**Background**

We supply undercarriage sets to a large maker of ready-built model airplanes of up to 2.5 kg. Its buyers reopen the price every year. We need an electric retract: a self-contained unit that swings one landing gear leg out of the wing and back, and plugs straight into the radio receiver.

**Goals**

- Swing the leg through 90°, with the folded strut below the wing's surface.
- Give 0.147 N·m at the leg at 6 V, and still move that load at 4.8 V.
- Go from one end to the other in 1.2 s or less, unloaded, at 6 V.
- At either end, without power, hold 15 N (a 1.5 kg load) at the wheel of an 80 mm strut against swinging back.
- Last 4,000 down-and-up cycles.
- Cut its own power within 1 s if the leg jams.
- Cost US$6.50 or less for parts and assembly.

**Constraints**

- Volume: 60,000 units a year.
- Mounting: two wooden rails in the wing, with four 3 mm countersunk screws, 24 mm apart along the unit and 28 mm across it.
- Room: 75 mm long and 40 mm wide; the pocket is 25 mm deep behind the rails' face.
- Mass: 42 g or less with the lead.
- Strut: the customer's 3 mm wire. It must be replaceable without opening the unit.
- Supply: 4.8 to 6 V from the receiver through a three-way servo plug with 2.54 mm pitch, plus in the middle. Power when stalled: 5.5 W at most.
- Environment: grass fields, with dust and damp. The unit gets no maintenance.

**Design reasoning**

**What the leg asks for**

The drive only has to give 0.147 N·m. Holding is harder: 15 N × 80 mm = 1.2 N·m, eight times as much, without power. So the holding load must bypass the gears.

Positions below are x along the unit from the plate's closed edge, and y inward from the plate's outer face.

**1. A screw and a fork, not a gear on the pivot**

A worm wheel on the pivot could have a radius of about 10 mm in this pocket. Each landing would then put 1.2 N·m / 10 mm = 120 N on one or two teeth. Instead, a lead screw moves a nut whose cross pin turns a forked trunnion. At each end the pin runs onto a flat face on the fork, which takes the load.

The pin's track lies 8 mm from the pivot, so 16 mm of travel gives 90°. Mid-stroke is the worst place: 0.147 N·m / 8 mm = 18.4 N. A 10 mm arm would need only 14.7 N, but 20 mm of travel, and it would bring the depth behind the plate to 24.6 of the 25 mm.

**2. Latching by 1.7 mm of extra travel**

The fork's mouth opens into two faces at 45° to its slot. At each end one face lies parallel to the screw, and the nut runs on by 1.7 mm, which puts 1.3 mm of the pin's flat on that face.

- Pin force: 1.2 N·m / 9.85 mm = 122 N.
- Latch faces: 122 N / (2 × 3.15 × 1.3 mm) = 15 MPa.
- Tracks in the case: 122 N / (2 × 1.15 × 1.6 mm) = 33 MPa.
- Pin in bending: 61 N × 2.6 mm / 2.24 mm³ = 71 MPa, which suits sintered steel.
- Trunnion's horn beside the slot, its weakest section: 122 N × 4.35 mm / 11.6 mm³ = about 46 MPa.

The notch at the slot's root raises the last to about 64 MPa. Damp PA6-GF30 breaks at about 100 MPa, so these stresses allow a trunnion in it. Milled aluminium would be stiffer, but the price aim rules it out. Hard stops 0.7° past each end take loads the other way.

**3. Everything on one line behind the pivot**

A motor beside the screw would reach about 18 mm from the midline, past the wing screws at 14 mm. So screw, gears and motor lie in a row, 66 mm long in all. The folded strut lies over the tail. Its inner side is at y 10.3 and the tail's flat at y 12.5, which leaves 2.2 mm. The motor's own flat is at y 12.8. A wall there would be 0.3 mm thick, so the tail has a window instead.

**4. A ratio between torque and time**

The motor is a stock 6 V N20: 20,000 rpm free, 0.92 A stalled. I estimate 2.25 mN·m at stall behind the electronics.

- The greased screw needs about 0.35 mN·m per newton, so 18.4 N takes 6.4 mN·m. Direct drive fails.
- Two spur stages, 11:26 and 9:28, give 7.35:1. At 81% efficiency the motor supplies 6.4 / (7.35 × 0.81) = 1.1 mN·m, half its stall torque.
- At 6 V the nut stalls at 2.25 × 7.35 × 0.81 / 0.35 = 38 N, and at 4.8 V at about 30 N.
- Free speed is 20,000 / 7.35 × 0.5 mm / 60 = 22.7 mm/s; I count on 21. The 19.4 mm stroke then takes 0.92 s. At 12:1 it would take 1.4 s even at the motor's free speed, which is too slow.

One stage of 9:66 would need a 13 mm wheel, 7.5 mm off the pinion's axis. Two stages with equal 3.7 mm centres bring the screw back in line with the motor. A bought gearmotor has 12 × 10 mm corners, 7.8 mm from its axis and outside the 15 mm tail. It would also need a coupling.

**5. Gear centres that don't depend on the moulding**

Module 0.2 teeth tolerate little error. Two brass plates on two staked pillars carry the layshaft. One plate pilots on the motor's boss, the other on the screw's bearing. A flanged MF52ZZ takes thrust both ways through a rubber cushion on its outer ring, which softens a jam.

The M3 × 0.5 thread has a lead angle of 3.4°, well under its friction angle, so it locks itself and needs no holding brake.

**6. A split case and a one-piece plate**

The case splits through the drive's axis, so the works drop in from above. Mounting flanges on the halves would put the seam between the wing screws. A separate 32 × 35 × 2.5 mm plate spans the seam and ties the halves together. The end of its notch stops the leg when down.

**7. Sensing, wiring and strut**

- Two detector switches on the board are pressed by a finger on the nut, so no encoder is needed. The bridge then shorts the motor to brake it. If a switch fails, the nut has 0.6 mm left before the track's end.
- The controller cuts off after 0.3 s above three quarters of stall current, or after 4 s without an end switch.
- The three-core lead runs behind the motor. A clip and the tail's notch, both 0.8 mm wide, grip its 0.9 mm cores. Two thin motor wires run beneath it.
- A brass hub in the trunnion takes the strut crosswise. Two M3 set screws, reached through the case's side bores, clamp it.

**Making, at 60,000 a year**

- Case halves, plate, trunnion: injection moulded in PA6-GF30. Walls are drafted 1°, but fork and tracks have none, so that the pin bears across their full depth.
- Hub: turned brass, knurled, moulded into the trunnion.
- T-nut: pressed and sintered along its pins, tapped across, oiled.
- Lead screw: 304 wire, ends extruded, thread rolled, journals turned.
- Gears: metal injection moulded in 42CrMo4; bores reamed, layshaft pivots ground.
- Frame plates: stamped brass, reamed. Pillars: headed brass wire.
- Cushion: moulded NBR. Board: two-layer FR4.
- Bought: motor, bearing, switches, lead with plug, screws.

**Assembly and service**

1. Stake the pillars in the motor plate. Press the pinion on the motor, and screw the plate to it.
2. Put bearing and gear plate on the screw, and press on its wheel.
3. Add the layshaft, join both groups and stake the pillars. Fit the cushion and run on the nut.
4. Grease the works. Lower drive and trunnion together into the lower half.
5. Solder the motor's wires to the board, slide it in with the nut at mid-stroke, and press the wires into clip and notch.
6. Close the upper half with four screws, then fit the plate with four more.
7. Start the set screws.

A strut is changed with the unit out of the wing and the case shut. Eight screws open the case.

**Check against the brief**

- 90° swing: met. The folded strut lies 7.3 mm below the plate's face.
- 0.147 N·m: met by calculation at mid-stroke at 6 V, with 38 N against 18.4 N; to be tested. Also met by calculation at 4.8 V, but narrowly: the load draws about 0.47 A, and the cut-off acts at 0.75 × 0.70 A = 0.52 A. It must be set by the current measured.
- 1.2 s: 0.92 s estimated; to be tested.
- 15 N at 80 mm: met by calculation for a short static load at both latches, at 64 of about 100 MPa. Creep under a lasting load and landing shock are to be tested.
- 4,000 cycles: to be tested. The layshaft makes about a million turns.
- Jam cut-off: set to 0.3 s for a full stall; to be tested. Heavy drag below the current limit can last 4 s. If the buyer counts that as a jam, the nut's progress must be sensed too.
- Room: met; 66 mm long, 35 mm wide, 22.6 mm behind the plate.
- Mass: 37 g estimated; to be weighed.
- Mounting, strut and plug: met, with 3.4 mm holes at 24 × 28 mm, a 3.1 mm bore and a 2.54 mm plug, plus in the middle.
- 5.5 W: not shown for every motor. The current shunt adds 0.15 Ω to the motor's 6.5 Ω, so a stall at 6 V draws about 0.90 A, or 5.4 W, but a winding 3% low in resistance can pass the limit. The bridge must cap the current.
- Dust and damp: to be tested. The screw is stainless and the works are greased, but the openings round the trunnion and the motor have no seal. If grit gets in, they need covers.
- US$6.50: not costed; quotes are needed before release. The plastic trunnion, stock motor, rolled screw and pressed and moulded metal parts serve it.

Weak spots still open:

- The latched leg has an estimated 1.5° to 1.8° of free play, up to 2.5 mm at the wheel. It lets the pin run onto its latch despite moulding errors. The buyer is still to be asked about it.
- The plate is only about 0.1 mm wide outside the wing screws' countersinks, at its face, where its edge is rounded. It must be made wider, for which the 40 mm room has space.

design.py (build123d, millimetres) builds the pieces and their assembly, and ends with product, the parts list, where each made piece names the folder of its shop programs. Its other words: bodies: what moves as one, the first standing still; joins: how the copies of a body hold; joints: a tree, each at 0 in the pose drawn; stops: copies that meet at the end of a range; couples: gears, screws, belts and cables; followers: pushed along until they touch; cables: drawn only; order: each copy with the way it comes from, and how far; show: about six seconds of the product at work; stands: false if it is held, hung or bolted down; mounted: what a wall, door or bench holds; set: formed after fitting; pushed: stays until it is moved on; part_of: the larger machine; yearly: how many are made in a year; spec: the ratings, loads, sizes and flows of such a product; drives: what moves each axis; tools: tool points with their payload. Part 1 of 2:

FILE: design.py
"""Electric retract for a model airplane: a motor, two spur stages and a lead screw swing a forked trunnion through 90 degrees and latch it."""

import collections
import functools
import math

from build123d import *


# X runs along the tail from the plate's closed edge, Y from the plate's face into the housing, Z along the pivot; the pieces have Z from the seam.
DRAFT = 1
LEAN = math.tan(math.radians(DRAFT))
LEAD_IN = 0.3

# Mounting plate
PLATE_L, PLATE_W, PLATE_T, PLATE_R, PLATE_EDGE = 32, 35, 2.5, 2.5, 0.25
MOUNT_PITCH, MOUNT_D, MOUNT_SINK = (24, 28), 3.4, 6.2  # 3 mm countersunk screws into the wing's rails
NOTCH_X, NOTCH_W, NOTCH_R = 14, 12.5, 0.6
NICK_W, NICK_DEPTH = 5.2, 0.3  # in the notch's end, for the trunnion's seam
SEAM = PLATE_W / 2
PLATE_SCREW_D, PLATE_SCREW_HEAD = 2, 3.8
END_SCREW, SIDE_SCREW = (2.2, 5.5), (26.4, 8.5)  # x and z of the plate screws, one of each in either half
PLATE_SCREWS = [(x, side * z) for x, z in (END_SCREW, SIDE_SCREW) for side in (1, -1)]
PLATE_SCREW_L, PLATE_SCREW_HOLE, PLATE_PILOT_D, PLATE_PILOT_L = 8, 2.2, 1.6, 6.5

# Housing, outside
LENGTH, DEPTH = 66, 25.1
HEAD_L, HEAD_H, HEAD_R, EDGE_R = 32.4, 8.5, 2.4, 0.4
NECK_X, TAIL_X, NECK_R = 32.8, 38.6, 4.4
NECK_ANGLES = (0, 50, 135)  # where the seam and the head's two edges run out on the tail
TAIL_R, TAIL_FLAT = 7.5, 12.5
TAIL_Y = DEPTH - TAIL_R
BOSS_R, BOSS_END = 2.4, 15
SCOOP_R, SCOOP_Y = 4.2, 8.2  # clears the folded strut
WINDOW_H, WINDOW_R = 3.65, 0.6
DIMPLE, DIMPLE_D, DIMPLE_DEPTH = (18, 3.8), 1.5, 0.3
CASE_SCREW_D, CASE_SCREW_L, CASE_SCREW_HEAD = 1.4, 8, 2.66
NECK_SCREW, TAIL_SCREW = (34.6, 14.4), (63.7, 15.4)
HEAD_SCREWS = [(2.5, 12.2), (2.5, 22.6)]
CASE_SCREWS = [*HEAD_SCREWS, NECK_SCREW, TAIL_SCREW]
RECESS_D, RECESS_Z = 2.85, 3.5
CASE_HOLE_D, CASE_PILOT_D, CASE_PILOT_L = 1.55, 1.1, 5.3

# Pivot and trunnion, about the pivot
PIVOT_X, PIVOT_Y = 19, 8.8
SWING = 90
OVERSWING = 0.7  # each hard stop lies this far past the swing's end, so that the pin runs onto its latch freely
TRUNNION_W, BLOCK_L = 11.5, 13
HEEL_R = PIVOT_X - NOTCH_X + NICK_W / 2 * LEAN - (PIVOT_Y - PLATE_T) * math.tan(math.radians(OVERSWING))  # with the leg down, the block's drafted back meets the notch's end on both sides of the nick
RIM_R = 12.8  # the cheeks pass 0.6 under the board
STRUT_D, BORE_D = 3, 3.1  # takes a 3 mm strut wire
STRUT_L = 80  # from the pivot to the user's wheel, for the load on the latches
GROOVE_W, GROOVE_R, GROOVE_STEP = 5, 4.7, 0.8
BEAD_W, BEAD_H = 0.24, 0.1  # the seam round the strut block
GATE_Y, GATE_D, GATE_H = -3.9, 1.5, 0.2  # the stub of the gate beside the strut bore
HORN_BACK, HORN_R = 0.5, 2.5
RIB, CHEEK_FLOOR, BLOCK_FLOOR, HUB_BOSS_R = 1.2, 3.7, 2.6, 4.4
RIB_ANGLE, FORK_ANGLE = 68, 135  # of the cheek's rib and of the fork's slot, from the strut
HUB_D, HUB_W, JOURNAL_D, PIVOT_BORE = 6, 11.7, 5.5, 5.6
HUB_SINK = 3.7  # leads the mould's pin into the hub's cross hole
SET_D, SET_L, SET_PITCH = 3, 6, 0.5

# Nut and fork
ARM, OFFSET = 8, 1  # from the pivot to the nut's pins, and on from them to the screw
PIN_Y = PIVOT_Y + ARM
AXIS_Y = PIN_Y + OFFSET
PIN_D, PIN_FLATS, PIN_L, PIN_EDGE = 3, 2.4, 14.7, 0.3  # the round sides drive the fork; one flat lies on a latch face, the other in the track
NUT_L, NUT_W, NUT_Y, NUT_R = 4.5, 4.6, (-2.2, 3.45), 0.5
FINGER_T, FINGER_Y = 1.2, 4.95  # presses the end switches
SLOT_W, SLOT_ROOT, LIP_R, TRACK_W = PIN_D + 0.25, ARM - 0.2, 0.3, PIN_FLATS + 0.1
LATCH_PLAY = 0.05
LATCH = ARM - PIN_FLATS / 2 - LATCH_PLAY  # each latch face lies this far from the pivot, and is flat from 9.2 to 10.9 along the track
OVERTRAVEL = 1.7  # the nut rests this far past the swing's end, with 1.3 of the pin's flat on the latch face
RESERVE = 0.6  # from there to the track's end, which it meets only if a switch fails, with 0.35 of the button's travel left
STROKE = 2 * (ARM + OVERTRAVEL)
NUT_X = PIVOT_X - STROKE / 2

# Lead screw: a ball bearing at the gear end takes its thrust both ways, and its far end turns in a pocket
THREAD_D, THREAD_PITCH = 3, 0.5
THREAD_X, THREAD_L = 4.9, 32.5
BEARING_BORE, BEARING_D, BEARING_W, FLANGE_D, FLANGE_T = 2, 5, 2.5, 6.2, 0.6  # MF52ZZ
INNER_RING_D, OUTER_RING_BORE, SHIELD_STEP = 2.8, 4.3, 0.15
BEARING_X = THREAD_X + THREAD_L
SPINDLE_L, SPINDLE_POCKET = 3, 2.15
CUSHION_D, CUSHION_LIP, SQUEEZE = 7.7, 0.9, 0.1  # a rubber ring round the flange, with a lip for each way of the thrust
CUSHION_X = BEARING_X - CUSHION_LIP + SQUEEZE

# Motor: N20, 6 V
MOTOR_X, MOTOR_D, MOTOR_FLATS, CAN_L, CAP_L = 46.6, 12, 10, 14.1, 0.9
MOTOR_END = MOTOR_X + CAN_L + CAP_L
STAKE_AT, STAKE_L, STAKE_W, STAKE_PITCH = 7.3, 4.6, 0.4, 4.6
MOTOR_BOSS_D, MOTOR_BOSS_L, REAR_BOSS_L, SHAFT_D, SHAFT_L = 4, 0.8, 0.6, 1, 3.8
FACE_HOLE_AT, FACE_HOLE_L = 4.5, 2.2  # the N20's two M1.6 holes, 9 apart
MOTOR_SCREW_D, MOTOR_SCREW_PITCH, MOTOR_SCREW_L, MOTOR_SCREW_HEAD = 1.6, 0.35, 2.5, (2.4, 0.5)
TAB_AT, TAB = 4, (1, 0.3, 1.4)

# Gears: 11 : 26 and 9 : 28, together 7.35 : 1. Contact ratios are 1.43 and 1.38, and stay over 1.1 with the centres 0.05 wide.
MODULE, PRESSURE, BACKLASH = 0.2, 20, 0.03  # the backlash comes off the wheels
Gear = collections.namedtuple("Gear", "teeth shift tip backlash")
MOTOR_PINION, LAY_WHEEL = Gear(11, 0.4, 2.76, 0), Gear(26, -0.4, 5.44, BACKLASH)
LAY_PINION, GEAR_WHEEL = Gear(9, 0.5, 2.38, 0), Gear(28, -0.5, 5.82, BACKLASH)
CENTRES = MODULE * (MOTOR_PINION.teeth + LAY_WHEEL.teeth) / 2
WHEEL_W, WHEEL_HUB, PINION_W = 2, 0.3, 2.6
GRIP = 0.02  # each gear's bore is this much smaller than its seat
PINION_BORE, WHEEL_BORE = SHAFT_D - GRIP, 1.7

# Gear frame: two plates on two staked pillars, screwed to the motor
FRAME_W, FRAME_L, FRAME_T, FRAME_R = 8, 12.4, 1, 3.5
FRAME_HOLE, FRAME_SCREW_HOLE, FRAME_PLAY = 1, 1.7, 0.01
BAY_X, BAY_END = BEARING_X + FLANGE_T + CUSHION_LIP - SQUEEZE + FRAME_T, MOTOR_X - FRAME_T
PILLARS, PILLAR_D, PILLAR_HOLE, RIVET_D = [(3.5, -2.1), (3.5, 2.1)], 1.8, 1.2, 1.7
SPIGOT_D = PILLAR_HOLE - 0.03
LAY_PLAY, LAY_PIVOT_D, LAY_PIVOT_L = 0.1, FRAME_HOLE - 0.03, 0.9
LAY_NECK_D, LAY_NECK_L, LAY_TEETH_L = 1.4, 0.4, 2.7
LAY_X, LAY_L = BAY_X + LAY_PLAY, BAY_END - BAY_X - 2 * LAY_PLAY

# Board and end switches
BOARD_L, BOARD_W, BOARD_T, BOARD_R, BOARD_Y = 28.2, 13.8, 0.8, 0.5, 22.2
SWITCH = (2.8, 3.5, 1.5)
BUTTON_D, BUTTON_L, BUTTON_H, BUTTON_OUT, BUTTON_TRAVEL = 0.8, 2.7, 0.9, 1.55, 1.5  # it points along the screw, so the finger pushes it squarely
BUTTON_PRESS = 0.55  # it closes at 0.3, and the braked nut stops within 0.25 more
SWITCH_X = STROKE / 2 + FINGER_T / 2 - BUTTON_PRESS + BUTTON_OUT  # from the pivot to each switch's face
PAD_X, MOTOR_PAD_X, PAD_PITCH = 11, 9, 1.6  # solder pads of the lead and of the motor's wires

# Housing, inside
ROOM_H, MOUTH_X = 6, 33.6
WALL, POCKET_H, SEAT_PLAY, MOTOR_PLAY = 1, 7.2, 0.1, 0.15
RELIEF_X, RELIEF_H, RELIEF_WALL = (9.5, 28), 5.9, 0.8  # the back wall is thinner over the board's parts
END_WALL, STOP_X, STOP_Y = 4.2, NOTCH_X - 0.2, PIVOT_Y + HORN_BACK
SCREW_BOSS_R, NECK_WALL_X, NUT_ROOM_X = 2.2, 32.2, 32.7
NECK_WALL = [(MOUTH_X, 11.2), (NECK_WALL_X, 12.7), (NECK_WALL_X, 15.6), (NUT_ROOM_X, 16.4)]  # round the neck screw's boss
TRACK_X, TRACK_H, TRACK_LEAD_IN = (NUT_X - RESERVE - PIN_D / 2, NUT_X + STROKE + RESERVE + PIN_D / 2), 7.5, 0.2
SIDE_POCKETS, POCKET_Y, END_POCKET = [(6, 14.6), (23.4, 30.8)], 10.7, (4.5, 12.3, 3.9, 7.8)
SPINDLE_SEAT_X, SCREW_WAY, NECK_POCKET = 1.4, 3.6, (32, 35.5, 16.9, 19.5, 6)
CUSHION_CELL_R = 4
BAY_W, BAY_H, LINING_R = 6.4, 6.65, 6.55
CHANNEL_Y, CHANNEL_H, CLIP_X = 22.8, 2.7, (40, 43)
CELL_Y, CELL_H = 17.5, 5.2  # room for the motor's tabs
PEGS, PEG_D, PEG_L, SOCKET_D, SOCKET_L = [(2.2, 5.5), (34.85, 21.2)], 1.4, 1.5, 1.5, 2.2

# Lead
WIRE_D, WIRE_Y = 0.9, 23.4
MOTOR_WIRE_D, PINCH_W = 0.6, 0.8  # a clip in the channel and the notch in the tail's end each squeeze the lead by a tenth
PLUG, PLUG_PITCH, PLUG_AT = (14, 7.9, 2.6), 2.54, (116, 2)  # three-way servo plug


def place(x, z=0.0, y=0.0):
    """A round piece's place on the drive: its own Z along the tail, its own X upward."""
    return Plane((x, AXIS_Y + y, SEAM + z), x_dir=(0, 0, 1), z_dir=(1, 0, 0)).location


def well(x0, x1, y0, y1, depth, radius=0.0):
    """A drafted pocket from the seam, of these sizes at its floor."""
    wider = 2 * depth * LEAN
    with BuildPart() as pocket:
        with BuildSketch() as plan:
            with Locations(((x0 + x1) / 2, (y0 + y1) / 2)):
                Rectangle(x1 - x0 + wider, y1 - y0 + wider)
            if radius:
                fillet(plan.vertices(), radius)
        extrude(amount=depth, taper=DRAFT)
    return pocket.part


def mouth(x0, x1, y0, y1, z=0.0):
    """The lead-in of a pocket of these sizes that starts at z."""
    with BuildPart() as flare:
        with BuildSketch(Plane.XY.offset(z)):
            with Locations(((x0 + x1) / 2, (y0 + y1) / 2)):
                Rectangle(x1 - x0 + 2 * LEAD_IN, y1 - y0 + 2 * LEAD_IN)
        extrude(amount=(LEAD_IN + 0.05) / math.tan(math.radians(30)), taper=30)
    return flare.part


def cradle(x0, x1, y0, y1, depth, radius, centre=AXIS_Y):
    """A drafted pocket whose floor is a cylinder along the tail."""
    with BuildPart() as pocket:
        add(well(x0, x1, y0, y1, depth))
        with Locations(((x0 + x1) / 2, centre)):
            Cylinder(radius, x1 - x0 + 2, rotation=(0, 90, 0), mode=Mode.INTERSECT)
    return pocket.part


def trough(x0, x1, width, depth, radius):
    """A drafted pocket on the drive's axis, with round corners to its floor."""
    with BuildPart() as pocket:
        with BuildSketch(Plane.YZ.offset(x0 - 1)) as section:
            with Locations((AXIS_Y, 0)):
                Trapezoid(width + 2 * (depth - radius) * LEAN, depth, 90 - DRAFT, align=(Align.CENTER, Align.MIN))
            fillet(section.vertices().group_by(Axis.Y)[-1], radius)
        extrude(amount=x1 - x0 + 2)
        add(well(x0, x1, 0, DEPTH, depth + 0.1), mode=Mode.INTERSECT)
    return pocket.part


def on_tail(angle):
    """The point (y, z) of the tail's round at that angle from the back seam."""
    return TAIL_Y + TAIL_R * math.cos(math.radians(angle)), TAIL_R * math.sin(math.radians(angle))


def neck():
    """The blend from the head's square section to the tail's round one."""
    back, front = DEPTH - HEAD_H * LEAN, on_tail(NECK_ANGLES[-1])[1]
    square = [Vector(NECK_X, *p) for p in ((DEPTH, 0), (back, HEAD_H), (TAIL_FLAT - NECK_R / 1.5, HEAD_H), (PLATE_T, HEAD_H), (PLATE_T, 0))]
    round_ = [Vector(TAIL_X, *p) for p in (*map(on_tail, NECK_ANGLES), (PLATE_T, front), (PLATE_T, 0))]
    lines = [Edge.make_line(a, b) for a, b in zip(square, square[1:] + square[:1])]
    arcs = [Edge.make_three_point_arc(*[(TAIL_X, *on_tail(t)) for t in (a, (a + b) / 2, b)]) for a, b in zip(NECK_ANGLES, NECK_ANGLES[1:])]
    blends = [Face.make_surface_from_curves(line, arc) for line, arc in zip(lines, arcs)]
    flats = [Face(Wire.make_polygon([square[k - 1], square[k], round_[k], round_[k - 1]])) for k in (-2, -1, 0)]
    ends = [Face(Wire(lines)), Face(Wire([*arcs, *Wire.make_polygon(round_[2:] + round_[:1], close=False).edges()]))]
    return Solid(Shell([*blends, *flats, *ends])).fix()


def creases(part):
    """The sharp edges of a half's outside, but for those on the seam and against the plate."""
    def bend(edge):
        a, b = [face.normal_at(edge @ 0.5) for face in part.faces() if edge in face.edges()]
        return a.get_angle(b)

    return [edge for edge in part.edges() if edge.center().Z > EDGE_R and edge.center().Y > PLATE_T + EDGE_R and bend(edge) > 35]


@functools.cache
def skin():
    """The outside of one half, above the seam."""
    with BuildPart() as half:
        # Head, neck and tail in a row
        add(neck())
        extrude(half.faces().sort_by(Axis.X)[-1], amount=LENGTH, dir=(1, 0, 0))
        extrude(half.faces().sort_by(Axis.X)[0], amount=NECK_X + 1, dir=(-1, 0, 0))
        # Ends, neck fillet and the tail's flat, with their draft
        with BuildSketch() as plan:
            Polygon((0, 0), (HEAD_L, 0), (HEAD_L, TAIL_FLAT), (LENGTH, TAIL_FLAT), (LENGTH, DEPTH + 1), (0, DEPTH + 1), align=None)
            fillet(plan.vertices().sort_by_distance((HEAD_L, TAIL_FLAT))[0], NECK_R)
        extrude(amount=HEAD_H + 1, taper=DRAFT, mode=Mode.INTERSECT)
        fillet(half.edges().sort_by_distance((0, DEPTH, HEAD_H / 2))[0], HEAD_R)
        fillet(creases(half.part), EDGE_R)
        # Boss for the plate screw beside the notch
        with BuildSketch(Plane.XZ.offset(-PLATE_T)):
            with Locations(SIDE_SCREW):
                Circle(BOSS_R)
        extrude(amount=PLATE_T - BOSS_END)
    return half.part


@functools.cache
def room():
    """The inside of one half, above the seam, with its openings"""
    back, board_x, frame_x = DEPTH - WALL, (PIVOT_X - BOARD_L / 2 - SEAT_PLAY, PIVOT_X + BOARD_L / 2 + SEAT_PLAY), BAY_X - FRAME_T - SEAT_PLAY
    board_y, pinch_y = (BOARD_Y - SEAT_PLAY / 2, BOARD_Y + BOARD_T + SEAT_PLAY / 2), (WIRE_Y - PINCH_W / 2, WIRE_Y + PINCH_W / 2)
    frame_y, motor_y = [(AXIS_Y - width / 2, AXIS_Y + width / 2) for width in (FRAME_W, MOTOR_FLATS)]
    with BuildPart() as inside:
        # Room of trunnion, nut and board; the block behind the plate is the stop for the folded leg
        with BuildSketch() as plan:
            Polygon((STOP_X, 0), (MOUTH_X, 0), *NECK_WALL, (NUT_ROOM_X, back), (END_WALL, back), (END_WALL, STOP_Y), (STOP_X, STOP_Y), align=None)
            fillet(plan.vertices().sort_by_distance((STOP_X, STOP_Y))[0], 1)
            with Locations(*HEAD_SCREWS):
                Circle(SCREW_BOSS_R, mode=Mode.SUBTRACT)
        extrude(amount=ROOM_H, taper=DRAFT)
        split(bisect_by=Plane.XZ.offset(-PLATE_T), keep=Keep.BOTTOM)
        # Scoop in the neck
        add(cradle(NECK_WALL_X, TAIL_X, PLATE_T, TAIL_FLAT + 1, SCOOP_R + 1, SCOOP_R, SCOOP_Y))
        # The nut's track, without draft so that the pin's flat bears over its whole depth
        with BuildSketch(Plane.XY.offset(ROOM_H)) as track:
            with Locations((PIVOT_X, PIN_Y)):
                Rectangle(TRACK_X[1] - TRACK_X[0], TRACK_W)
            fillet(track.vertices(), 0.5)
        extrude(amount=TRACK_H - ROOM_H)
        with BuildSketch(Plane.XY.offset(ROOM_H)):
            offset(track.sketch_local, TRACK_LEAD_IN)
        extrude(amount=TRACK_LEAD_IN, taper=45)
        # The board's slot with its lead-ins, room for the near switch, and pockets that keep the walls even
        add(well(*board_x, *board_y, BOARD_W / 2 + 2 * SEAT_PLAY))
        add(mouth(*board_x, *board_y))
        add(mouth(board_x[0] + 1, board_x[1] - 1, *board_y, ROOM_H))
        add(well(NUT_ROOM_X - 1, board_x[1] + SEAT_PLAY, BOARD_Y - SWITCH[2] - LEAD_IN, back, CHANNEL_H))
        add(well(*RELIEF_X, BOARD_Y, DEPTH - RELIEF_WALL - RELIEF_H * LEAN, RELIEF_H))
        for span in SIDE_POCKETS:
            add(well(*span, POCKET_Y, PIN_Y - TRACK_W / 2 - RIB, POCKET_H, 1))
        add(well(*END_POCKET, POCKET_H, 1))
        # Pivot bore with its lead-in
        with Locations((PIVOT_X, PIVOT_Y, ROOM_H)):
            Cylinder(PIVOT_BORE / 2, HEAD_H - ROOM_H, align=(Align.CENTER, Align.CENTER, Align.MIN))
            Cone(PIVOT_BORE / 2 + LEAD_IN, PIVOT_BORE / 2, LEAD_IN, align=(Align.CENTER, Align.CENTER, Align.MIN))
        # Pocket for the screw's far end, and the screw's way through the neck, which is cored out above it
        add(cradle(SPINDLE_SEAT_X, END_WALL + 0.5, AXIS_Y - BEARING_BORE, AXIS_Y + BEARING_BORE, BEARING_BORE, SPINDLE_POCKET / 2))
        add(mouth(SPINDLE_SEAT_X + LEAD_IN, END_WALL + 0.5, AXIS_Y - BEARING_BORE / 2, AXIS_Y + BEARING_BORE / 2))
        add(well(NECK_WALL_X - 0.5, BEARING_X, AXIS_Y - SCREW_WAY / 2, AXIS_Y + SCREW_WAY / 2, RECESS_Z - WALL))
        add(well(*NECK_POCKET))
        # Round cell of the cushion, which stays clear of the neck screw's recess; slots of the two plates, and the gear bay between them
        add(cradle(CUSHION_X, BAY_X - 0.5, AXIS_Y - FRAME_W, AXIS_Y + FRAME_W, CUSHION_CELL_R + 0.1, CUSHION_CELL_R))
        add(trough(frame_x, BAY_X, FRAME_W + SEAT_PLAY, (FRAME_L + SEAT_PLAY) / 2, FRAME_R))
        add(trough(BAY_END - MOTOR_PLAY, MOTOR_X + 0.5, FRAME_W + SEAT_PLAY, (FRAME_L + SEAT_PLAY) / 2, FRAME_R))
        add(trough(BAY_X - 0.5, BAY_END + 0.5, BAY_W, BAY_H, BAY_W / 2 - 0.2))
        add(mouth(CUSHION_X - SQUEEZE, BAY_X + SQUEEZE, *frame_y))
        add(mouth(BAY_END - MOTOR_PLAY, MOTOR_X, *frame_y))
        # Motor cradle and its window
        add(cradle(MOTOR_X - SEAT_PLAY, MOTOR_END + MOTOR_PLAY, *motor_y, MOTOR_D / 2 + 0.2, (MOTOR_D + SEAT_PLAY) / 2))
        with BuildSketch(Plane.XZ.offset(-TAIL_FLAT)) as window:
            with Locations((MOTOR_X - WINDOW_H * LEAN, 0)):
                Trapezoid(MOTOR_END + MOTOR_PLAY - MOTOR_X + 2 * WINDOW_H * LEAN, WINDOW_H, 90 - DRAFT, align=(Align.MIN, Align.MIN))
            fillet(window.vertices().sort_by_distance((MOTOR_X, WINDOW_H))[0], WINDOW_R)
        extrude(amount=2, both=True)
        add(cradle(MOTOR_END - 1, MOTOR_END + REAR_BOSS_L + MOTOR_PLAY, AXIS_Y - MOTOR_BOSS_D, AXIS_Y + MOTOR_BOSS_D, MOTOR_BOSS_D, MOTOR_BOSS_D / 2 + 0.1))
        # Cell for the motor's tabs, and the wire channel along the back; its clip holds the lead on edge while the case is shut
        add(cradle(MOTOR_END - 0.5, LENGTH - WALL - 0.1, CELL_Y, DEPTH, CELL_H, LINING_R, TAIL_Y))
        for span in ((board_x[1] - 1, CLIP_X[0]), (CLIP_X[1], MOTOR_END)):
            add(cradle(*span, CHANNEL_Y, DEPTH, CHANNEL_H, LINING_R, TAIL_Y))
        add(cradle(CLIP_X[0] - 1, CLIP_X[1] + 1, *pinch_y, CHANNEL_H, LINING_R, TAIL_Y))
        add(mouth(CLIP_X[0] - 1, CLIP_X[1] + 1, *pinch_y))
        # The notch that grips the lead, with a lead-in on the seam and a flared edge outside
        add(well(LENGTH - 2, LENGTH + 1, *pinch_y, 1.5 * WIRE_D + SEAT_PLAY))
        add(mouth(LENGTH - 2, LENGTH + 1, *pinch_y))
        with BuildSketch(Plane.YZ.offset(LENGTH)):
            with Locations((WIRE_Y, 0)):
                RectangleRounded(PINCH_W + 2 * LEAD_IN, 3 * WIRE_D + 2 * LEAD_IN, PINCH_W / 2 + 0.1)
        extrude(amount=-LEAD_IN - 0.05, taper=45)
        split(bisect_by=Plane.XY)
    return inside.part


def plate_pilots():
    """Pilot holes for the two plate screws of one half, with a lead-in."""
    with BuildPart() as pins:
        with Locations(Plane((0, PLATE_T, 0), x_dir=(1, 0, 0), z_dir=(0, 1, 0))):
            with Locations(*[(x, -z) for x, z in (END_SCREW, SIDE_SCREW)]):
                Cone(PLATE_PILOT_D / 2 + 0.03, PLATE_PILOT_D / 2 - 0.03, PLATE_PILOT_L, align=(Align.CENTER, Align.CENTER, Align.MIN))
                Cone(PLATE_PILOT_D / 2 + LEAD_IN, PLATE_PILOT_D / 2, LEAD_IN, align=(Align.CENTER, Align.CENTER, Align.MIN))
    return pins.part


def pins(spots, d, length, lead_in=0.0, z=0.0):
    """Slightly tapered holes that rise from z."""
    taper = length * LEAN / 2
    with BuildPart() as holes:
        with Locations(*[(x, y, z) for x, y in spots]):
            Cone(d / 2 + taper / 2, d / 2 - taper / 2, length, align=(Align.CENTER, Align.CENTER, Align.MIN))
            if lead_in:
                Cone(d / 2 + lead_in, d / 2 - 0.1, lead_in + 0.1, align=(Align.CENTER, Align.CENTER, Align.MIN))
    return holes.part


def upper_skin():
    """The upper half's outside: a recess for each screw head."""
    with BuildPart() as half:
        add(skin())
        with Locations(*[(x, y, RECESS_Z) for x, y in CASE_SCREWS]):
            Cone(RECESS_D / 2, RECESS_D / 2 + HEAD_H * LEAN / 2, HEAD_H, align=(Align.CENTER, Align.CENTER, Align.MIN), mode=Mode.SUBTRACT)
    return half.part


def dimple(length=1.0):
    """The round mark in the tail's end."""
    with BuildPart() as pin:
        with BuildSketch(Plane.YZ.offset(LENGTH - DIMPLE_DEPTH)):
            with Locations(DIMPLE):
                Circle(DIMPLE_D / 2)
        extrude(amount=length)
    return pin.part


def upper_holes():
    return pins(CASE_SCREWS, CASE_HOLE_D, RECESS_Z)


def lower_holes():
    return pins(CASE_SCREWS, CASE_PILOT_D, CASE_PILOT_L, LEAD_IN) + pins(PEGS, SOCKET_D, SOCKET_L, 0.15)


def pegs():
    """Two pegs under the upper half that find the lower one"""
    with BuildPart() as both:
        with Locations(*PEGS):
            Cylinder(PEG_D / 2, PEG_L, align=(Align.CENTER, Align.CENTER, Align.MAX))
        chamfer(both.edges().group_by(Axis.Z)[0], LEAD_IN)
    return both.part


def make_upper_half():
    with BuildPart() as half:
        add(upper_skin())
        add(room(), mode=Mode.SUBTRACT)
        add(upper_holes(), mode=Mode.SUBTRACT)
        add(dimple(), mode=Mode.SUBTRACT)
        add(plate_pilots(), mode=Mode.SUBTRACT)
        add(pegs())
    return half.part


def make_lower_half():
    with BuildPart() as half:
        add(skin())
        add(room(), mode=Mode.SUBTRACT)
        add(lower_holes(), mode=Mode.SUBTRACT)
        add(plate_pilots(), mode=Mode.SUBTRACT)
        mirror(about=Plane.XY, mode=Mode.REPLACE)
    return half.part


def make_mounting_plate():
    with BuildPart() as plate:
        with BuildSketch(Plane.XZ.offset(-PLATE_T)) as plan:
            with Locations((PLATE_L / 2, 0)):
                RectangleRounded(PLATE_L, PLATE_W, PLATE_R)
            with Locations((NOTCH_X, 0)):
                Rectangle(PLATE_L, NOTCH_W, align=(Align.MIN, Align.CENTER), mode=Mode.SUBTRACT)
            fillet([v for v in plan.vertices() if abs(abs(v.Y) - NOTCH_W / 2) < 0.01 and v.X > NOTCH_X + 1], NOTCH_R)
            fillet([v for v in plan.vertices() if abs(v.X - NOTCH_X) < 0.01], NOTCH_R / 3)
            with Locations((NOTCH_X, 0)):
                Trapezoid(NICK_W, NICK_DEPTH, 30, rotation=90, align=(Align.CENTER, Align.MIN), mode=Mode.SUBTRACT)
        extrude(amount=PLATE_T, taper=DRAFT)
        fillet(plate.faces().sort_by(Axis.Y)[0].edges(), PLATE_EDGE)
        with Locations(Plane.XZ):
            with Locations((PLATE_L / 2, 0)):
                with GridLocations(*MOUNT_PITCH, 2, 2):
                    CounterSinkHole(MOUNT_D / 2, MOUNT_SINK / 2, counter_sink_angle=90)
            with Locations(*PLATE_SCREWS):
                CounterSinkHole(PLATE_SCREW_HOLE / 2, PLATE_SCREW_HEAD / 2, counter_sink_angle=90)
    return plate.part


def trunnion_plan():
    """The trunnion's outline about the pivot, folded: strut block, sector and horn."""
    crest = BLOCK_L - RIM_R
    horn, heel = [Vector(-math.sqrt(r ** 2 - HORN_BACK ** 2), HORN_BACK).rotate(Axis.Z, -OVERSWING) for r in (RIM_R, HEEL_R)]
    with BuildSketch() as plan:
        with BuildLine():
            Polyline((0, -HEEL_R), (BLOCK_L, -HEEL_R), (BLOCK_L, 0))
            RadiusArc((BLOCK_L, 0), (crest, RIM_R), -RIM_R)
            Line((crest, RIM_R), (0, RIM_R))
            RadiusArc((0, RIM_R), horn, -RIM_R)
            Line(horn, heel)
            RadiusArc(heel, (0, -HEEL_R), -HEEL_R)
        make_face()
        for corner, radius in (((BLOCK_L, -HEEL_R), 0.4), (horn, HORN_R), (heel, 0.5)):
            fillet(plan.vertices().sort_by_distance(corner)[0], radius)
    return plan.sketch


def fork():
    """The slot for the nut's pin, and the latch face on either side of its mouth"""
    lip = LATCH + SLOT_W / math.sqrt(2)
    slot = Vector(1, 0).rotate(Axis.Z, FORK_ANGLE)
    root, across = slot * SLOT_ROOT, slot.rotate(Axis.Z, -90) * SLOT_W / 2
    with BuildSketch() as gap:
        with BuildLine():
            Polyline(root - across, (-lip, LATCH), (-RIM_R, LATCH), (-RIM_R, RIM_R), (-LATCH, RIM_R), (-LATCH, lip), root + across)
            ThreePointArc(root + across, root - slot * SLOT_W / 2, root - across)
        make_face()
        for corner in ((-LATCH, lip), (-lip, LATCH)):
            fillet(gap.vertices().sort_by_distance(corner)[0], LIP_R)
    return gap.sketch


@functools.cache
def trunnion_blank():
    """The trunnion as the two mould halves shape it: drafted from its middle, and ribbed on both sides."""
    side = TRUNNION_W / 2
    with BuildPart() as blank:
        extrude(trunnion_plan(), amount=side, dir=(0, 0, 1))
        draft(blank.faces().sort_by(Axis.Z)[1:-1], Plane.XY, DRAFT)
        # The fork has no draft, so that the pin bears across each cheek
        extrude(fork(), amount=side, dir=(0, 0, 1), mode=Mode.SUBTRACT)
        # Pockets in the cheek, between rim, hub and ribs; the horn stays solid under its latch face
        with BuildSketch(Plane.XY.offset(side)) as cheek:
            Circle(RIM_R - RIB)
            Circle(GROOVE_R + RIB / 2, mode=Mode.SUBTRACT)
            Polygon((RIM_R, HEEL_R + 0.2), (RIM_R, RIM_R), (-RIM_R, RIM_R), (-HEEL_R - 0.2, HEEL_R + 0.2), align=None, mode=Mode.INTERSECT)
            with PolarLocations(RIM_R, 1, start_angle=FORK_ANGLE):
                SlotCenterToCenter(2 * (RIM_R - SLOT_ROOT), SLOT_W + 3 * RIB, mode=Mode.SUBTRACT)
            Rectangle(2 * RIM_R, RIB - 0.2, rotation=RIB_ANGLE, mode=Mode.SUBTRACT)
            fillet(cheek.vertices(), 0.4)
        extrude(amount=CHEEK_FLOOR - side, taper=DRAFT, mode=Mode.SUBTRACT)
        # Pocket over the strut bore
        with BuildSketch(Plane.XY.offset(side)) as block:
            Rectangle(BLOCK_L - RIB - 0.5, 2 * (HEEL_R - RIB), align=(Align.MIN, Align.CENTER))
            Circle(HUB_BOSS_R, mode=Mode.SUBTRACT)
            fillet(block.vertices(), 0.5)
        extrude(amount=BLOCK_FLOOR - side, taper=DRAFT, mode=Mode.SUBTRACT)
        # Seam along the block's back and over its face, and the stub of the gate
        with BuildSketch():
            offset(trunnion_plan(), BEAD_H)
            with Locations((0, GROOVE_R)):
                Rectangle(2 * BLOCK_L, 2 * BLOCK_L, align=(Align.MIN, Align.MAX), mode=Mode.INTERSECT)
        extrude(amount=BEAD_W / 2)
        with Locations((BLOCK_L, GATE_Y)):
            Cylinder(GATE_D / 2, 2 * GATE_H, rotation=(0, 90, 0))
        split(bisect_by=Plane.XY)
        mirror(about=Plane.XY)
    return blank.part


@functools.cache
def groove():
    """The room for screw and nut between the cheeks; it widens toward the fork."""
    reach, flare = RIM_R + 2, math.tan(math.radians(DRAFT * 0.6))
    with BuildPart() as gap:
        with BuildSketch():
            with BuildLine():
                step = (-GROOVE_STEP, -math.sqrt(GROOVE_R ** 2 - GROOVE_STEP ** 2))
                Polyline(step, (-GROOVE_STEP, -HEEL_R - 1), (-reach, -HEEL_R - 1.5), (-reach, reach), (reach, reach - 1), (reach, GROOVE_R + reach * LEAN), (0, GROOVE_R))
                ThreePointArc((0, GROOVE_R), (-GROOVE_R, 0), step)
            make_face()
        extrude(amount=GROOVE_W, both=True)
        with BuildSketch(Plane.XZ):
            Polygon(*[(x, side * (GROOVE_W / 2 - x * flare)) for x, side in ((-reach - 1, -1), (reach + 1, -1), (reach + 1, 1), (-reach - 1, 1))], align=None)
        extrude(amount=2 * reach, both=True, mode=Mode.INTERSECT)
    return gap.part


def strut_bore(hub_d=BORE_D):
    """The blind bore for the strut, with a lead-in; it passes through the hub with hub_d, and ends in a cone behind it."""
    hub, nose = HUB_D / 2, 0.7
    with BuildPart() as bore:
        with BuildSketch():
            Polygon((-hub - nose, 0), (BLOCK_L + 1, 0), (BLOCK_L + 1, BORE_D / 2 + LEAD_IN), (BLOCK_L, BORE_D / 2 + LEAD_IN), (BLOCK_L - LEAD_IN, BORE_D / 2 + 0.09),
                    (hub, hub_d / 2), (-hub, hub_d / 2), (-hub - nose, hub_d / 2 - nose), align=None)
        revolve(axis=Axis.X)
    return bore.part


def make_trunnion():
    with BuildPart() as trunnion:
        add(trunnion_blank())
        add(groove(), mode=Mode.SUBTRACT)
        add(strut_bore(), mode=Mode.SUBTRACT)
        Cylinder(HUB_D / 2, HUB_W, mode=Mode.SUBTRACT)
    return trunnion.part


def make_pivot_hub():
    """Knurled in the middle, where the trunnion is moulded round it; tapped M3 from both ends"""
    with BuildPart() as hub:
        Cylinder(JOURNAL_D / 2, 2 * HEAD_H)
        chamfer(hub.edges().filter_by(GeomType.CIRCLE), LEAD_IN)
        Cylinder(HUB_D / 2, HUB_W)
        Cylinder(SET_D / 2, 2 * HEAD_H, mode=Mode.SUBTRACT)
        with Locations(Plane.YZ.offset(HUB_D / 2)):
            CounterSinkHole(BORE_D / 2, HUB_SINK / 2, counter_sink_angle=90)
    return hub.part


def nut_plan():
    """The nut's block and finger, about its pins."""
    front, back = NUT_Y
    with BuildSketch() as plan:
        with Locations((0, front)):
            RectangleRounded(NUT_L, back - front, NUT_R, align=(Align.CENTER, Align.MIN))
            Rectangle(FINGER_T, FINGER_Y - front, align=(Align.CENTER, Align.MIN))
        fillet([v for v in plan.vertices() if abs(abs(v.X) - FINGER_T / 2) < 0.01 and v.Y > 0], NUT_R / 2)
    return plan.sketch


def pin_section():
    with BuildSketch() as section:
        Circle(PIN_D / 2)
        Rectangle(2 * PIN_D, PIN_FLATS, mode=Mode.INTERSECT)
        fillet([v for v in section.vertices() if abs(v.Y) > 0.01], PIN_EDGE)
    return section.sketch


def make_t_nut():
    """A block with a pin on each side and a finger for the switches, tapped across for the lead screw"""
    with BuildPart() as nut:
        extrude(nut_plan(), amount=NUT_W / 2, both=True)
        extrude(pin_section(), amount=PIN_L / 2, both=True)
        with Locations((0, OFFSET)):
            Cylinder(THREAD_D / 2, 2 * NUT_L, rotation=(0, 90, 0), mode=Mode.SUBTRACT)
    return nut.part


def turned(steps, first=0.2, last=0.2):
    """Half the section of a shaft along Z, from steps of (diameter, from, to), with a chamfer on either end."""
    corners = [(d / 2, z) for d, z0, z1 in steps for z in (z0, z1)]
    with BuildSketch(Plane.XZ) as section:
        Polygon((0, corners[0][1]), *corners, (0, corners[-1][1]), align=None)
        for corner, size in ((corners[0], first), (corners[-1], last)):
            if size:
                chamfer(section.vertices().sort_by_distance(corner)[0], size)
    return section.sketch


JOURNAL_END = THREAD_L + BEARING_W - 0.1  # short of the inner ring's face, so that the wheel's hub bears on the ring
SCREW_STEPS = [(BEARING_BORE, -SPINDLE_L, 0), (THREAD_D, 0, THREAD_L), (BEARING_BORE, THREAD_L, JOURNAL_END),
               (WHEEL_BORE + GRIP, JOURNAL_END, THREAD_L + BEARING_W + WHEEL_HUB + WHEEL_W)]


def make_lead_screw():
    """Rolled M3, with a journal at each end and a knurled seat for its gear wheel"""
    with BuildPart() as screw:
        revolve(turned(SCREW_STEPS), Axis.Z)
    return screw.part


def make_bearing_inner_ring():
    with BuildPart() as ring:
        with BuildSketch():
            Circle(INNER_RING_D / 2)
            Circle(BEARING_BORE / 2, mode=Mode.SUBTRACT)
        extrude(amount=BEARING_W)
    return ring.part


def make_bearing_outer_ring():
    """With its balls and shields; its flange stands on z = 0."""
    with BuildPart() as ring:
        revolve(turned([(FLANGE_D, 0, FLANGE_T), (BEARING_D, FLANGE_T, BEARING_W)], 0.1, 0.1), Axis.Z)
        Cylinder(INNER_RING_D / 2 + 0.02, 4 * BEARING_W, mode=Mode.SUBTRACT)
        with Locations((0, 0, 0), (0, 0, BEARING_W)):
            Cylinder(OUTER_RING_BORE / 2, 2 * SHIELD_STEP, mode=Mode.SUBTRACT)
    return ring.part


def make_cushion():
    """Snaps over the bearing's flange and takes the shock of a jam either way; it bears on the outer ring only, so its squeeze puts no drag on the screw"""
    with BuildPart() as cushion:
        Cylinder(CUSHION_D / 2, FLANGE_T + 2 * CUSHION_LIP)
        fillet(cushion.edges().filter_by(GeomType.CIRCLE), 0.5)
        Cylinder(BEARING_D / 2, 4 * CUSHION_LIP, mode=Mode.SUBTRACT)
        Cylinder(FLANGE_D / 2, FLANGE_T, mode=Mode.SUBTRACT)
    return cushion.part


def frame_plate(pilot_d):
    """A plate of the gear frame, with its outer face on z = 0: a bore for what centres it, the layshaft's hole, and two countersunk holes for the pillars."""
    with BuildPart() as plate:
        with BuildSketch():
            RectangleRounded(FRAME_L, FRAME_W, FRAME_R)
            Circle((pilot_d + FRAME_PLAY) / 2, mode=Mode.SUBTRACT)
            with Locations((-CENTRES, 0)):
                Circle(FRAME_HOLE / 2, mode=Mode.SUBTRACT)
        extrude(amount=-FRAME_T)
        with Locations(*PILLARS):
            CounterSinkHole(PILLAR_HOLE / 2, RIVET_D / 2, counter_sink_angle=90)
    return plate.part


def make_gear_plate():
    """Carries the ball bearing"""
    return frame_plate(BEARING_D)


def make_motor_plate():
    """Pilots on the motor's boss and is screwed to its face"""
    with BuildPart() as plate:
        add(frame_plate(MOTOR_BOSS_D))
        with Locations((FACE_HOLE_AT, 0)):
            Hole(FRAME_SCREW_HOLE / 2)
    return plate.part


def make_pillar():
    """Staked flush into the countersink of each plate"""
    shoulder, sink = (BAY_END - BAY_X) / 2, (RIVET_D - SPIGOT_D) / 2
    with BuildPart() as pillar:
        with BuildSketch(Plane.XZ):
            Polygon((0, 0), (PILLAR_D / 2, 0), (PILLAR_D / 2, shoulder), (SPIGOT_D / 2, shoulder), (SPIGOT_D / 2, shoulder + FRAME_T - sink),
                    (RIVET_D / 2, shoulder + FRAME_T), (0, shoulder + FRAME_T), align=None)
        revolve(axis=Axis.Z)
        mirror(about=Plane.XY)
    return pillar.part


def teeth(gear):
    """An involute spur gear's outline, with a tooth on +X."""
    alpha, pitch = math.radians(PRESSURE), MODULE * gear.teeth / 2
    base, tip, root = pitch * math.cos(alpha), gear.tip / 2, pitch - MODULE * (1.25 - gear.shift)
    thick = MODULE * (math.pi / 2 + 2 * gear.shift * math.tan(alpha)) - gear.backlash

    def half(r):
        roll = math.acos(min(base / r, 1))
        return thick / (2 * pitch) + math.tan(alpha) - alpha - math.tan(roll) + roll

    def at(r, angle):
        return r * math.cos(angle), r * math.sin(angle)

    radii, foot = [base + (tip - base) * k / 4 for k in range(5)], half(base)
    with BuildSketch() as outline:
        with BuildLine():
            for k in range(gear.teeth):
                middle, following = 2 * math.pi * k / gear.teeth, 2 * math.pi * (k + 1) / gear.teeth
                for side in (-1, 1):
                    Spline(*[at(r, middle + side * half(r)) for r in radii])
                    Line(at(root, middle + side * foot), at(base, middle + side * half(base)))
                ThreePointArc(at(tip, middle - half(tip)), at(tip, middle), at(tip, middle + half(tip)))
                ThreePointArc(at(root, middle + foot), at(root, (middle + following) / 2), at(root, following - foot))
        make_face()
    return outline.sketch


def bored_gear(gear, width, bore, hub=0.0):
    """A gear that is pressed on with its top first, where the bore has a chamfer."""
    with BuildPart() as wheel:
        extrude(teeth(gear), amount=width, dir=(0, 0, 1))
        if hub:
            Cylinder(INNER_RING_D / 2, width + hub, align=(Align.CENTER, Align.CENTER, Align.MIN))
        with Locations((0, 0, width + hub)):
            CounterSinkHole(bore / 2, bore / 2 + 0.1, counter_sink_angle=90)
    return wheel.part


def make_motor_pinion():
    """Pressed on the motor's knurled shaft"""
    return bored_gear(MOTOR_PINION, PINION_W, PINION_BORE)


def make_gear_wheel():
    """Pressed on the screw, with its hub against the bearing's inner ring"""
    return bored_gear(GEAR_WHEEL, WHEEL_W, WHEEL_BORE, WHEEL_HUB)


def make_lay_pinion():
    """The layshaft in one piece: two pivots, the pinion and its wheel"""
    with BuildPart() as shaft:
        revolve(turned([(LAY_PIVOT_D, -LAY_PIVOT_L, 0), (LAY_NECK_D, 0, LAY_L), (LAY_PIVOT_D, LAY_L, LAY_L + LAY_PIVOT_L)], 0.1, 0.1), Axis.Z)
        for gear, start, width in ((LAY_PINION, LAY_NECK_L, LAY_TEETH_L), (LAY_WHEEL, LAY_NECK_L + LAY_TEETH_L, WHEEL_W)):
            with BuildSketch(Plane.XY.offset(start)):
                add(teeth(gear))
            extrude(amount=width)
    return shaft.part


def make_board():
    """The chips stand on its top, toward the back wall; the switches hang under it, toward the screw"""
    with BuildPart() as board:
        with BuildSketch():
            RectangleRounded(BOARD_L, BOARD_W, BOARD_R)
        extrude(amount=BOARD_T)
    return board.part


def motor_section(z):
    with BuildSketch(Plane.XY.offset(z)) as section:
        Circle(MOTOR_D / 2)
        Rectangle(MOTOR_D + 1, MOTOR_FLATS, mode=Mode.INTERSECT)
    return section.sketch


def make_motor_can():
    """Its front face lies on z = 0; each flat is staked twice to hold the magnets."""
    with BuildPart() as can:
        extrude(motor_section(0), amount=CAN_L)
        fillet(can.edges().group_by(Axis.Z)[0], 0.4)
        Cylinder(MOTOR_BOSS_D / 2, MOTOR_BOSS_L, align=(Align.CENTER, Align.CENTER, Align.MAX))
        with Locations((0, 0, STAKE_AT)):
            with GridLocations(STAKE_PITCH, MOTOR_FLATS, 2, 2):
                Box(STAKE_W, STAKE_W, STAKE_L, mode=Mode.SUBTRACT)
        Cylinder(SHAFT_D / 2 + 0.02, 2 * CAN_L, mode=Mode.SUBTRACT)
        with GridLocations(2 * FACE_HOLE_AT, 0, 2, 1):
            Cylinder(MOTOR_SCREW_D / 2, 2 * FACE_HOLE_L, mode=Mode.SUBTRACT)
    return can.part


def make_motor_cap():
    """The brush holder, with the rear bearing and two solder tabs."""
    with BuildPart() as cap:
        extrude(motor_section(CAN_L), amount=CAP_L)
        with Locations((0, 0, CAN_L + CAP_L)):
            Cylinder(MOTOR_BOSS_D / 2, REAR_BOSS_L, align=(Align.CENTER, Align.CENTER, Align.MIN))
            with GridLocations(2 * TAB_AT, 0, 2, 1):
                Box(*TAB, align=(Align.CENTER, Align.CENTER, Align.MIN))
    return cap.part


def make_motor_rotor():
    with BuildPart() as rotor:
        revolve(turned([(SHAFT_D, -SHAFT_L, CAN_L - 0.1)], 0.1, 0.1), Axis.Z)
    return rotor.part


def make_end_switch():
    """A side-push detector switch; its soldered face lies on z = 0, and its button stands out of the face at x = 0."""
    with BuildPart() as switch:
        Box(*SWITCH, align=(Align.MIN, Align.CENTER, Align.MIN))
        with Locations(Plane((0, 0, BUTTON_H), z_dir=(-1, 0, 0))):
            Hole(BUTTON_D / 2 + 0.02, depth=SWITCH[0] - 0.1)
    return switch.part


def make_switch_button():
    """Its tip lies on x = 0."""
    with BuildPart() as button:
        with BuildSketch(Plane.YZ):
            Circle(BUTTON_D / 2)
        extrude(amount=BUTTON_L)
        fillet(button.faces().sort_by(Axis.X)[0].edges(), BUTTON_D / 4)
    return button.part


def cross_recess(top, width, depth):
    with BuildPart() as recess:
        with BuildSketch(Plane.XZ):
            Polygon((-width / 2, top), (-width / 7, top - depth), (width / 7, top - depth), (width / 2, top), align=None)
        arm = extrude(amount=width / 9, both=True)
        add(arm.rotate(Axis.Z, 90))
    return recess.part


def make_plate_screw():
    r, head = PLATE_SCREW_D / 2, PLATE_SCREW_HEAD / 2
    with BuildPart() as screw:
        with BuildSketch(Plane.XZ):
            Polygon((0, 0), (0, -PLATE_SCREW_L), (r / 4, -PLATE_SCREW_L), (r, 1.2 - PLATE_SCREW_L), (r, r - head), (head, 0), align=None)
        revolve(axis=Axis.Z)
        add(cross_recess(0, 2.2, 1.1), mode=Mode.SUBTRACT)
    return screw.part


def make_housing_screw():
    r, head, high = CASE_SCREW_D / 2, CASE_SCREW_HEAD / 2, 1.16
    with BuildPart() as screw:
        with BuildSketch(Plane.XZ) as section:
            Polygon((0, high), (0, -CASE_SCREW_L), (r / 5, -CASE_SCREW_L), (r, 1.12 - CASE_SCREW_L), (r, 0), (head, 0), (head, high), align=None)
            fillet(section.vertices().sort_by_distance((head, high))[0], 0.5)
        revolve(axis=Axis.Z)
        add(cross_recess(high, 1.5, 0.8), mode=Mode.SUBTRACT)
    return screw.part


def make_set_screw():
    with BuildPart() as screw:
        revolve(turned([(SET_D, -SET_L, 0)], 0.35, 0), Axis.Z)
        with BuildSketch():
            RegularPolygon(0.75, 6, major_radius=False)
        extrude(amount=-2, mode=Mode.SUBTRACT)
    return screw.part


def make_motor_screw():
    head, high = MOTOR_SCREW_HEAD
    with BuildPart() as screw:
        revolve(turned([(MOTOR_SCREW_D, -MOTOR_SCREW_L, 0), (head, 0, high)], 0.2, 0.1), Axis.Z)
        add(cross_recess(high, 1.4, 0.7), mode=Mode.SUBTRACT)
    return screw.part


def make_servo_plug():
    """Three sockets at 2.54 mm for a receiver's pins, plus in the middle; the wires enter at x = 0, and two chamfers key it."""
    with BuildPart() as plug:
        Box(*PLUG, align=(Align.MIN, Align.CENTER, Align.MIN))
        chamfer(plug.edges().filter_by(Axis.X).group_by(Axis.Z)[0], 0.5)
        with GridLocations(0, PLUG_PITCH, 1, 3):
            with Locations((PLUG[0], 0, PLUG[2] / 2)):
                Box(12, 0.9, 0.9, mode=Mode.SUBTRACT)
            with Locations((PLUG[0] - 5, 0, PLUG[2])):
                Box(3, 1.5, 1, mode=Mode.SUBTRACT)
    return plug.part

if __name__ == "__main__":
    unit, pivot, flip = Location((0, 0, SEAM)), Location((PIVOT_X, PIVOT_Y, SEAM)), Rot(Y=180)
    back = Rot(X=180)
    switches = [Plane((PIVOT_X + side * SWITCH_X, BOARD_Y, SEAM), x_dir=(side, 0, 0), z_dir=(0, -1, 0)).location for side in (-1, 1)]
    pillar, switch, button = make_pillar(), make_end_switch(), make_switch_button()
    plate_screw, housing_screw, set_screw = make_plate_screw(), make_housing_screw(), make_set_screw()
    assembly = Compound(children=[
        unit * make_lower_half(),  # Lower half-1
        unit * make_upper_half(),  # Upper half-1
        unit * make_mounting_plate(),  # Mounting plate-1
        pivot * make_trunnion(),  # Trunnion-1
        pivot * make_pivot_hub(),  # Pivot hub-1
        *[pivot * way * Pos(Z=STRUT_D / 2 + SET_L) * set_screw for way in (Rot(), flip)],  # Set screw
        Location((NUT_X, PIN_Y, SEAM)) * make_t_nut(),  # T-nut-1
        place(THREAD_X) * make_lead_screw(),  # Lead screw-1
        place(BEARING_X) * make_bearing_inner_ring(),  # Bearing inner ring-1
        place(BEARING_X) * make_bearing_outer_ring(),  # Bearing outer ring-1
        place(BEARING_X + FLANGE_T / 2) * make_cushion(),  # Cushion-1
        place(BAY_X - FRAME_T) * back * make_gear_plate(),  # Gear plate-1
        place(MOTOR_X) * make_motor_plate(),  # Motor plate-1
        *[place((BAY_X + BAY_END) / 2, *spot) * pillar for spot in PILLARS],  # Pillar
        place(BAY_END, FACE_HOLE_AT) * back * make_motor_screw(),  # Motor screw-1
        place(BEARING_X + BEARING_W + WHEEL_HUB + WHEEL_W) * back * Rot(Z=180 / GEAR_WHEEL.teeth) * make_gear_wheel(),  # Gear wheel-1
        place(LAY_X, -CENTRES) * make_lay_pinion(),  # Lay pinion-1
        place(MOTOR_X - SHAFT_L) * make_motor_pinion(),  # Motor pinion-1
        place(MOTOR_X) * make_motor_can(),  # Motor can-1
        place(MOTOR_X) * make_motor_cap(),  # Motor cap-1
        place(MOTOR_X) * make_motor_rotor(),  # Motor rotor-1
        Location((PIVOT_X, BOARD_Y, SEAM), (-90, 0, 0)) * make_board(),  # Board-1
        *[at * switch for at in switches],  # End switch
        *[at * Pos(pressed - BUTTON_OUT, 0, BUTTON_H) * button for at, pressed in zip(switches, (BUTTON_PRESS, 0))],  # Switch button
        *[Location((x, y, SEAM + RECESS_Z)) * housing_screw for x, y in CASE_SCREWS],  # Housing screw
        *[Location((x, 0, SEAM + z), (90, 0, 0)) * Rot(Z=20) * plate_screw for x, z in PLATE_SCREWS],  # Plate screw
        Location((*PLUG_AT, 0), (0, 0, -90)) * make_servo_plug(),  # Servo plug-1
    ])

BLACK, GEAR_STEEL = "#2b2c30 plastic", "alloy steel 42CrMo4"
MOTOR = "N20 brushed DC motor 6 V 20000 rpm 0.92 A stall, knurled 1 mm shaft"
DETECTOR = "SMD side-push detector switch 2.8 x 3.5 x 1.5, 5 V 10 mA, sprung button 0.35 N, closes at 0.3 of 1.5 mm"
BEARING = "flanged ball bearing MF52ZZ 2 x 5 x 2.5, greased"
TAIL, UP = [1, 0, 0], [0, 0, 1]


def lead_wire(k, colour):
    """One core of the flat lead, from its pad on the board through the channel and the notch to the plug; k is 1, 0 or -1 from the top."""
    z = SEAM + k * WIRE_D
    return {"d": WIRE_D, "finish": colour, "through": [
        ["frame", [PIVOT_X + PAD_X, BOARD_Y + BOARD_T + WIRE_D / 2, SEAM + k * PAD_PITCH], TAIL],
        ["frame", [MOUTH_X + 1, WIRE_Y, z], TAIL],
        ["frame", [MOTOR_END, WIRE_Y, z], TAIL],
        ["frame", [LENGTH + 0.5, WIRE_Y, z], TAIL],
        ["frame", [82, WIRE_Y + 3.5, z], [1, 0.25, -0.03]],
        ["frame", [97, WIRE_Y + 4.5, z - 0.3], [1, -0.1, -0.12]],
        ["frame", [PLUG_AT[0] - 3.5 + k * WIRE_D * 0.6, 21, SEAM / 2 + k * WIRE_D * 0.8], [0.6, -0.8, -0.9]],
        ["frame", [PLUG_AT[0] + k * WIRE_D, PLUG_AT[1] + 7, PLUG[2] / 2 + 0.6], [0, -1, -0.2]],
        ["frame", [PLUG_AT[0] + k * PLUG_PITCH, PLUG_AT[1], PLUG[2] / 2], [0, -1, 0]]]}


def motor_wire(k, colour):
    """From its pad on the board, under the lead along the bottom of the lower half's channel, and in a slack loop to a tab of the motor; k is 0 for the upper tab, 1 for the lower."""
    y, z, tab = WIRE_Y - 0.1, SEAM - 1.5 * WIRE_D - (k + 0.5) * MOTOR_WIRE_D - 0.05, (1 - 2 * k) * TAB_AT
    return {"d": MOTOR_WIRE_D, "finish": colour, "through": [
        ["frame", [PIVOT_X + MOTOR_PAD_X, BOARD_Y + BOARD_T + MOTOR_WIRE_D / 2, SEAM - (2 + k) * PAD_PITCH], [1, 0, 0.4]],
        ["frame", [NUT_ROOM_X, y, z], TAIL],
        ["frame", [MOTOR_END, y, z], TAIL],
        ["frame", [MOTOR_END + 2.5, WIRE_Y - 2.6, (z + SEAM + tab) / 2], [0, -2.6, (SEAM + tab - z) / 2]],
        ["frame", [MOTOR_END + 1, AXIS_Y + (TAB[1] + MOTOR_WIRE_D) / 2, SEAM + tab], [-1, -0.5, 0]]]}


product = {
    "name": "Electric retract landing gear servo",
    "yearly": 60000,
    "pieces": {
        "Lower half": {"folder": "lower_half", "material": "PA6-GF30", "finish": BLACK},
        "Upper half": {"folder": "upper_half", "material": "PA6-GF30", "finish": BLACK},
        "Mounting plate": {"folder": "mounting_plate", "material": "PA6-GF30", "finish": BLACK},
        "Trunnion": {"folder": "trunnion", "material": "PA6-GF30", "finish": BLACK},
        "Pivot hub": {"folder": "pivot_hub", "material": "brass C360", "finish": "brass"},
        "T-nut": {"folder": "t_nut", "material": "sintered steel", "finish": "steel",
                  "threads": [{"male": False, "d": THREAD_D, "pitch": THREAD_PITCH, "from": [-NUT_L / 2, OFFSET, 0], "to": [NUT_L / 2, OFFSET, 0]}]},
        "Lead screw": {"folder": "lead_screw", "material": "stainless steel 304", "finish": "stainless steel",
                       "threads": [{"male": True, "d": THREAD_D, "pitch": THREAD_PITCH, "from": [0, 0, 0], "to": [0, 0, THREAD_L]}]},
        "Cushion": {"folder": "cushion", "material": "rubber NBR", "finish": "black rubber"},
        "Gear plate": {"folder": "gear_plate", "material": "brass C260", "finish": "brass"},
        "Motor plate": {"folder": "motor_plate", "material": "brass C260", "finish": "brass"},
        "Pillar": {"folder": "pillar", "material": "brass C260", "finish": "brass", "set": True},
        "Motor pinion": {"folder": "motor_pinion", "material": GEAR_STEEL, "finish": "steel"},
        "Lay pinion": {"folder": "lay_pinion", "material": GEAR_STEEL, "finish": "steel"},
        "Gear wheel": {"folder": "gear_wheel", "material": GEAR_STEEL, "finish": "steel"},
        "Board": {"folder": "board", "material": "FR4", "finish": "green plastic"},
        "Motor can": {"bought": MOTOR, "material": "steel", "finish": "zinc steel", "grams": 6,  # its mass includes the armature
                      "threads": [{"male": False, "d": MOTOR_SCREW_D, "pitch": MOTOR_SCREW_PITCH, "from": [x, 0, 0], "to": [x, 0, FACE_HOLE_L]} for x in (-FACE_HOLE_AT, FACE_HOLE_AT)]},
        "Motor cap": {"bought": MOTOR, "material": "PA6", "finish": "#33343c plastic", "grams": 0.3},
        "Motor rotor": {"bought": MOTOR, "material": "steel", "finish": "steel", "grams": 0.1},
        "End switch": {"bought": DETECTOR, "material": "PA6", "finish": "white plastic", "grams": 0.03},
        "Switch button": {"bought": DETECTOR, "material": "PA6", "finish": "black plastic", "grams": 0.005},
        "Servo plug": {"bought": "three-way servo plug 2.54 mm, JR type, 3 A, with crimp contacts", "material": "PA6", "finish": "black plastic", "grams": 0.5},
        "Bearing inner ring": {"bought": BEARING, "material": "bearing steel 100Cr6", "finish": "steel"},
        "Bearing outer ring": {"bought": BEARING, "material": "bearing steel 100Cr6", "finish": "steel"},
        "Motor screw": {"bought": "cross-recess micro screw M1.6 x 2.5, head 2.4, with thread lock", "material": "steel", "finish": "nickel",
                        "threads": [{"male": True, "d": MOTOR_SCREW_D, "pitch": MOTOR_SCREW_PITCH, "from": [0, 0, 0], "to": [0, 0, -MOTOR_SCREW_L]}]},
        "Set screw": {"bought": f"ISO4026 M{SET_D}x{SET_L}"},  # they stand where they meet the user's strut, and are tightened on it with thread lock
        "Housing screw": {"bought": f"TAPPING {CASE_SCREW_D}x{CASE_SCREW_L}"},
        "Plate screw": {"bought": "countersunk cross-recess tapping screw 2 x 8, nickel plated", "material": "steel", "finish": "nickel", "grams": 0.19,
                        "threads": [{"male": True, "d": PLATE_SCREW_D, "pitch": -0.8, "from": [0, 0, -1], "to": [0, 0, -PLATE_SCREW_L]}]},
    },
    "bodies": {
        "frame": ["Lower half-1", "Upper half-1", "Mounting plate-1"],
        "trunnion": ["Trunnion-1", "Pivot hub-1", "Set screw-1", "Set screw-2"],
        "nut": ["T-nut-1"],
        "screw": ["Lead screw-1", "Bearing inner ring-1", "Gear wheel-1"],
        "layshaft": ["Lay pinion-1"],
        "rotor": ["Motor rotor-1", "Motor pinion-1"],
        "up button": ["Switch button-1"],
        "down button": ["Switch button-2"],
    },
    "joins": [
        ["Trunnion-1", "Pivot hub-1", "overmould"],
        ["Gear wheel-1", "Lead screw-1", "press"],
        ["Motor pinion-1", "Motor rotor-1", "press"],
        *[[pillar, plate, "stake"] for pillar in ("Pillar-1", "Pillar-2") for plate in ("Gear plate-1", "Motor plate-1")],
        ["End switch-1", "Board-1", "solder"],
        ["End switch-2", "Board-1", "solder"],
    ],
    "joints": [
        {"name": "leg", "type": "hinge", "on": "frame", "moves": "trunnion", "at": [PIVOT_X, PIVOT_Y, SEAM], "axis": [0, 0, -1], "range": [-OVERSWING, SWING + OVERSWING]},
        {"name": "nut", "type": "slide", "on": "frame", "moves": "nut", "at": [NUT_X, AXIS_Y, SEAM], "axis": TAIL, "range": [-RESERVE, STROKE + RESERVE]},
        {"name": "screw", "type": "hinge", "on": "frame", "moves": "screw", "at": [THREAD_X, AXIS_Y, SEAM], "axis": [-1, 0, 0]},
        {"name": "layshaft", "type": "hinge", "on": "frame", "moves": "layshaft", "at": [LAY_X, AXIS_Y, SEAM - CENTRES], "axis": [-1, 0, 0]},
        {"name": "rotor", "type": "hinge", "on": "frame", "moves": "rotor", "at": [MOTOR_X, AXIS_Y, SEAM], "axis": [-1, 0, 0]},
        {"name": "up switch", "type": "slide", "on": "frame", "moves": "up button", "at": [PIVOT_X - SWITCH_X, BOARD_Y - BUTTON_H, SEAM], "axis": [-1, 0, 0], "range": [-BUTTON_PRESS, BUTTON_TRAVEL - BUTTON_PRESS]},
        {"name": "down switch", "type": "slide", "on": "frame", "moves": "down button", "at": [PIVOT_X + SWITCH_X, BOARD_Y - BUTTON_H, SEAM], "axis": TAIL, "range": [0, BUTTON_TRAVEL]},
    ],
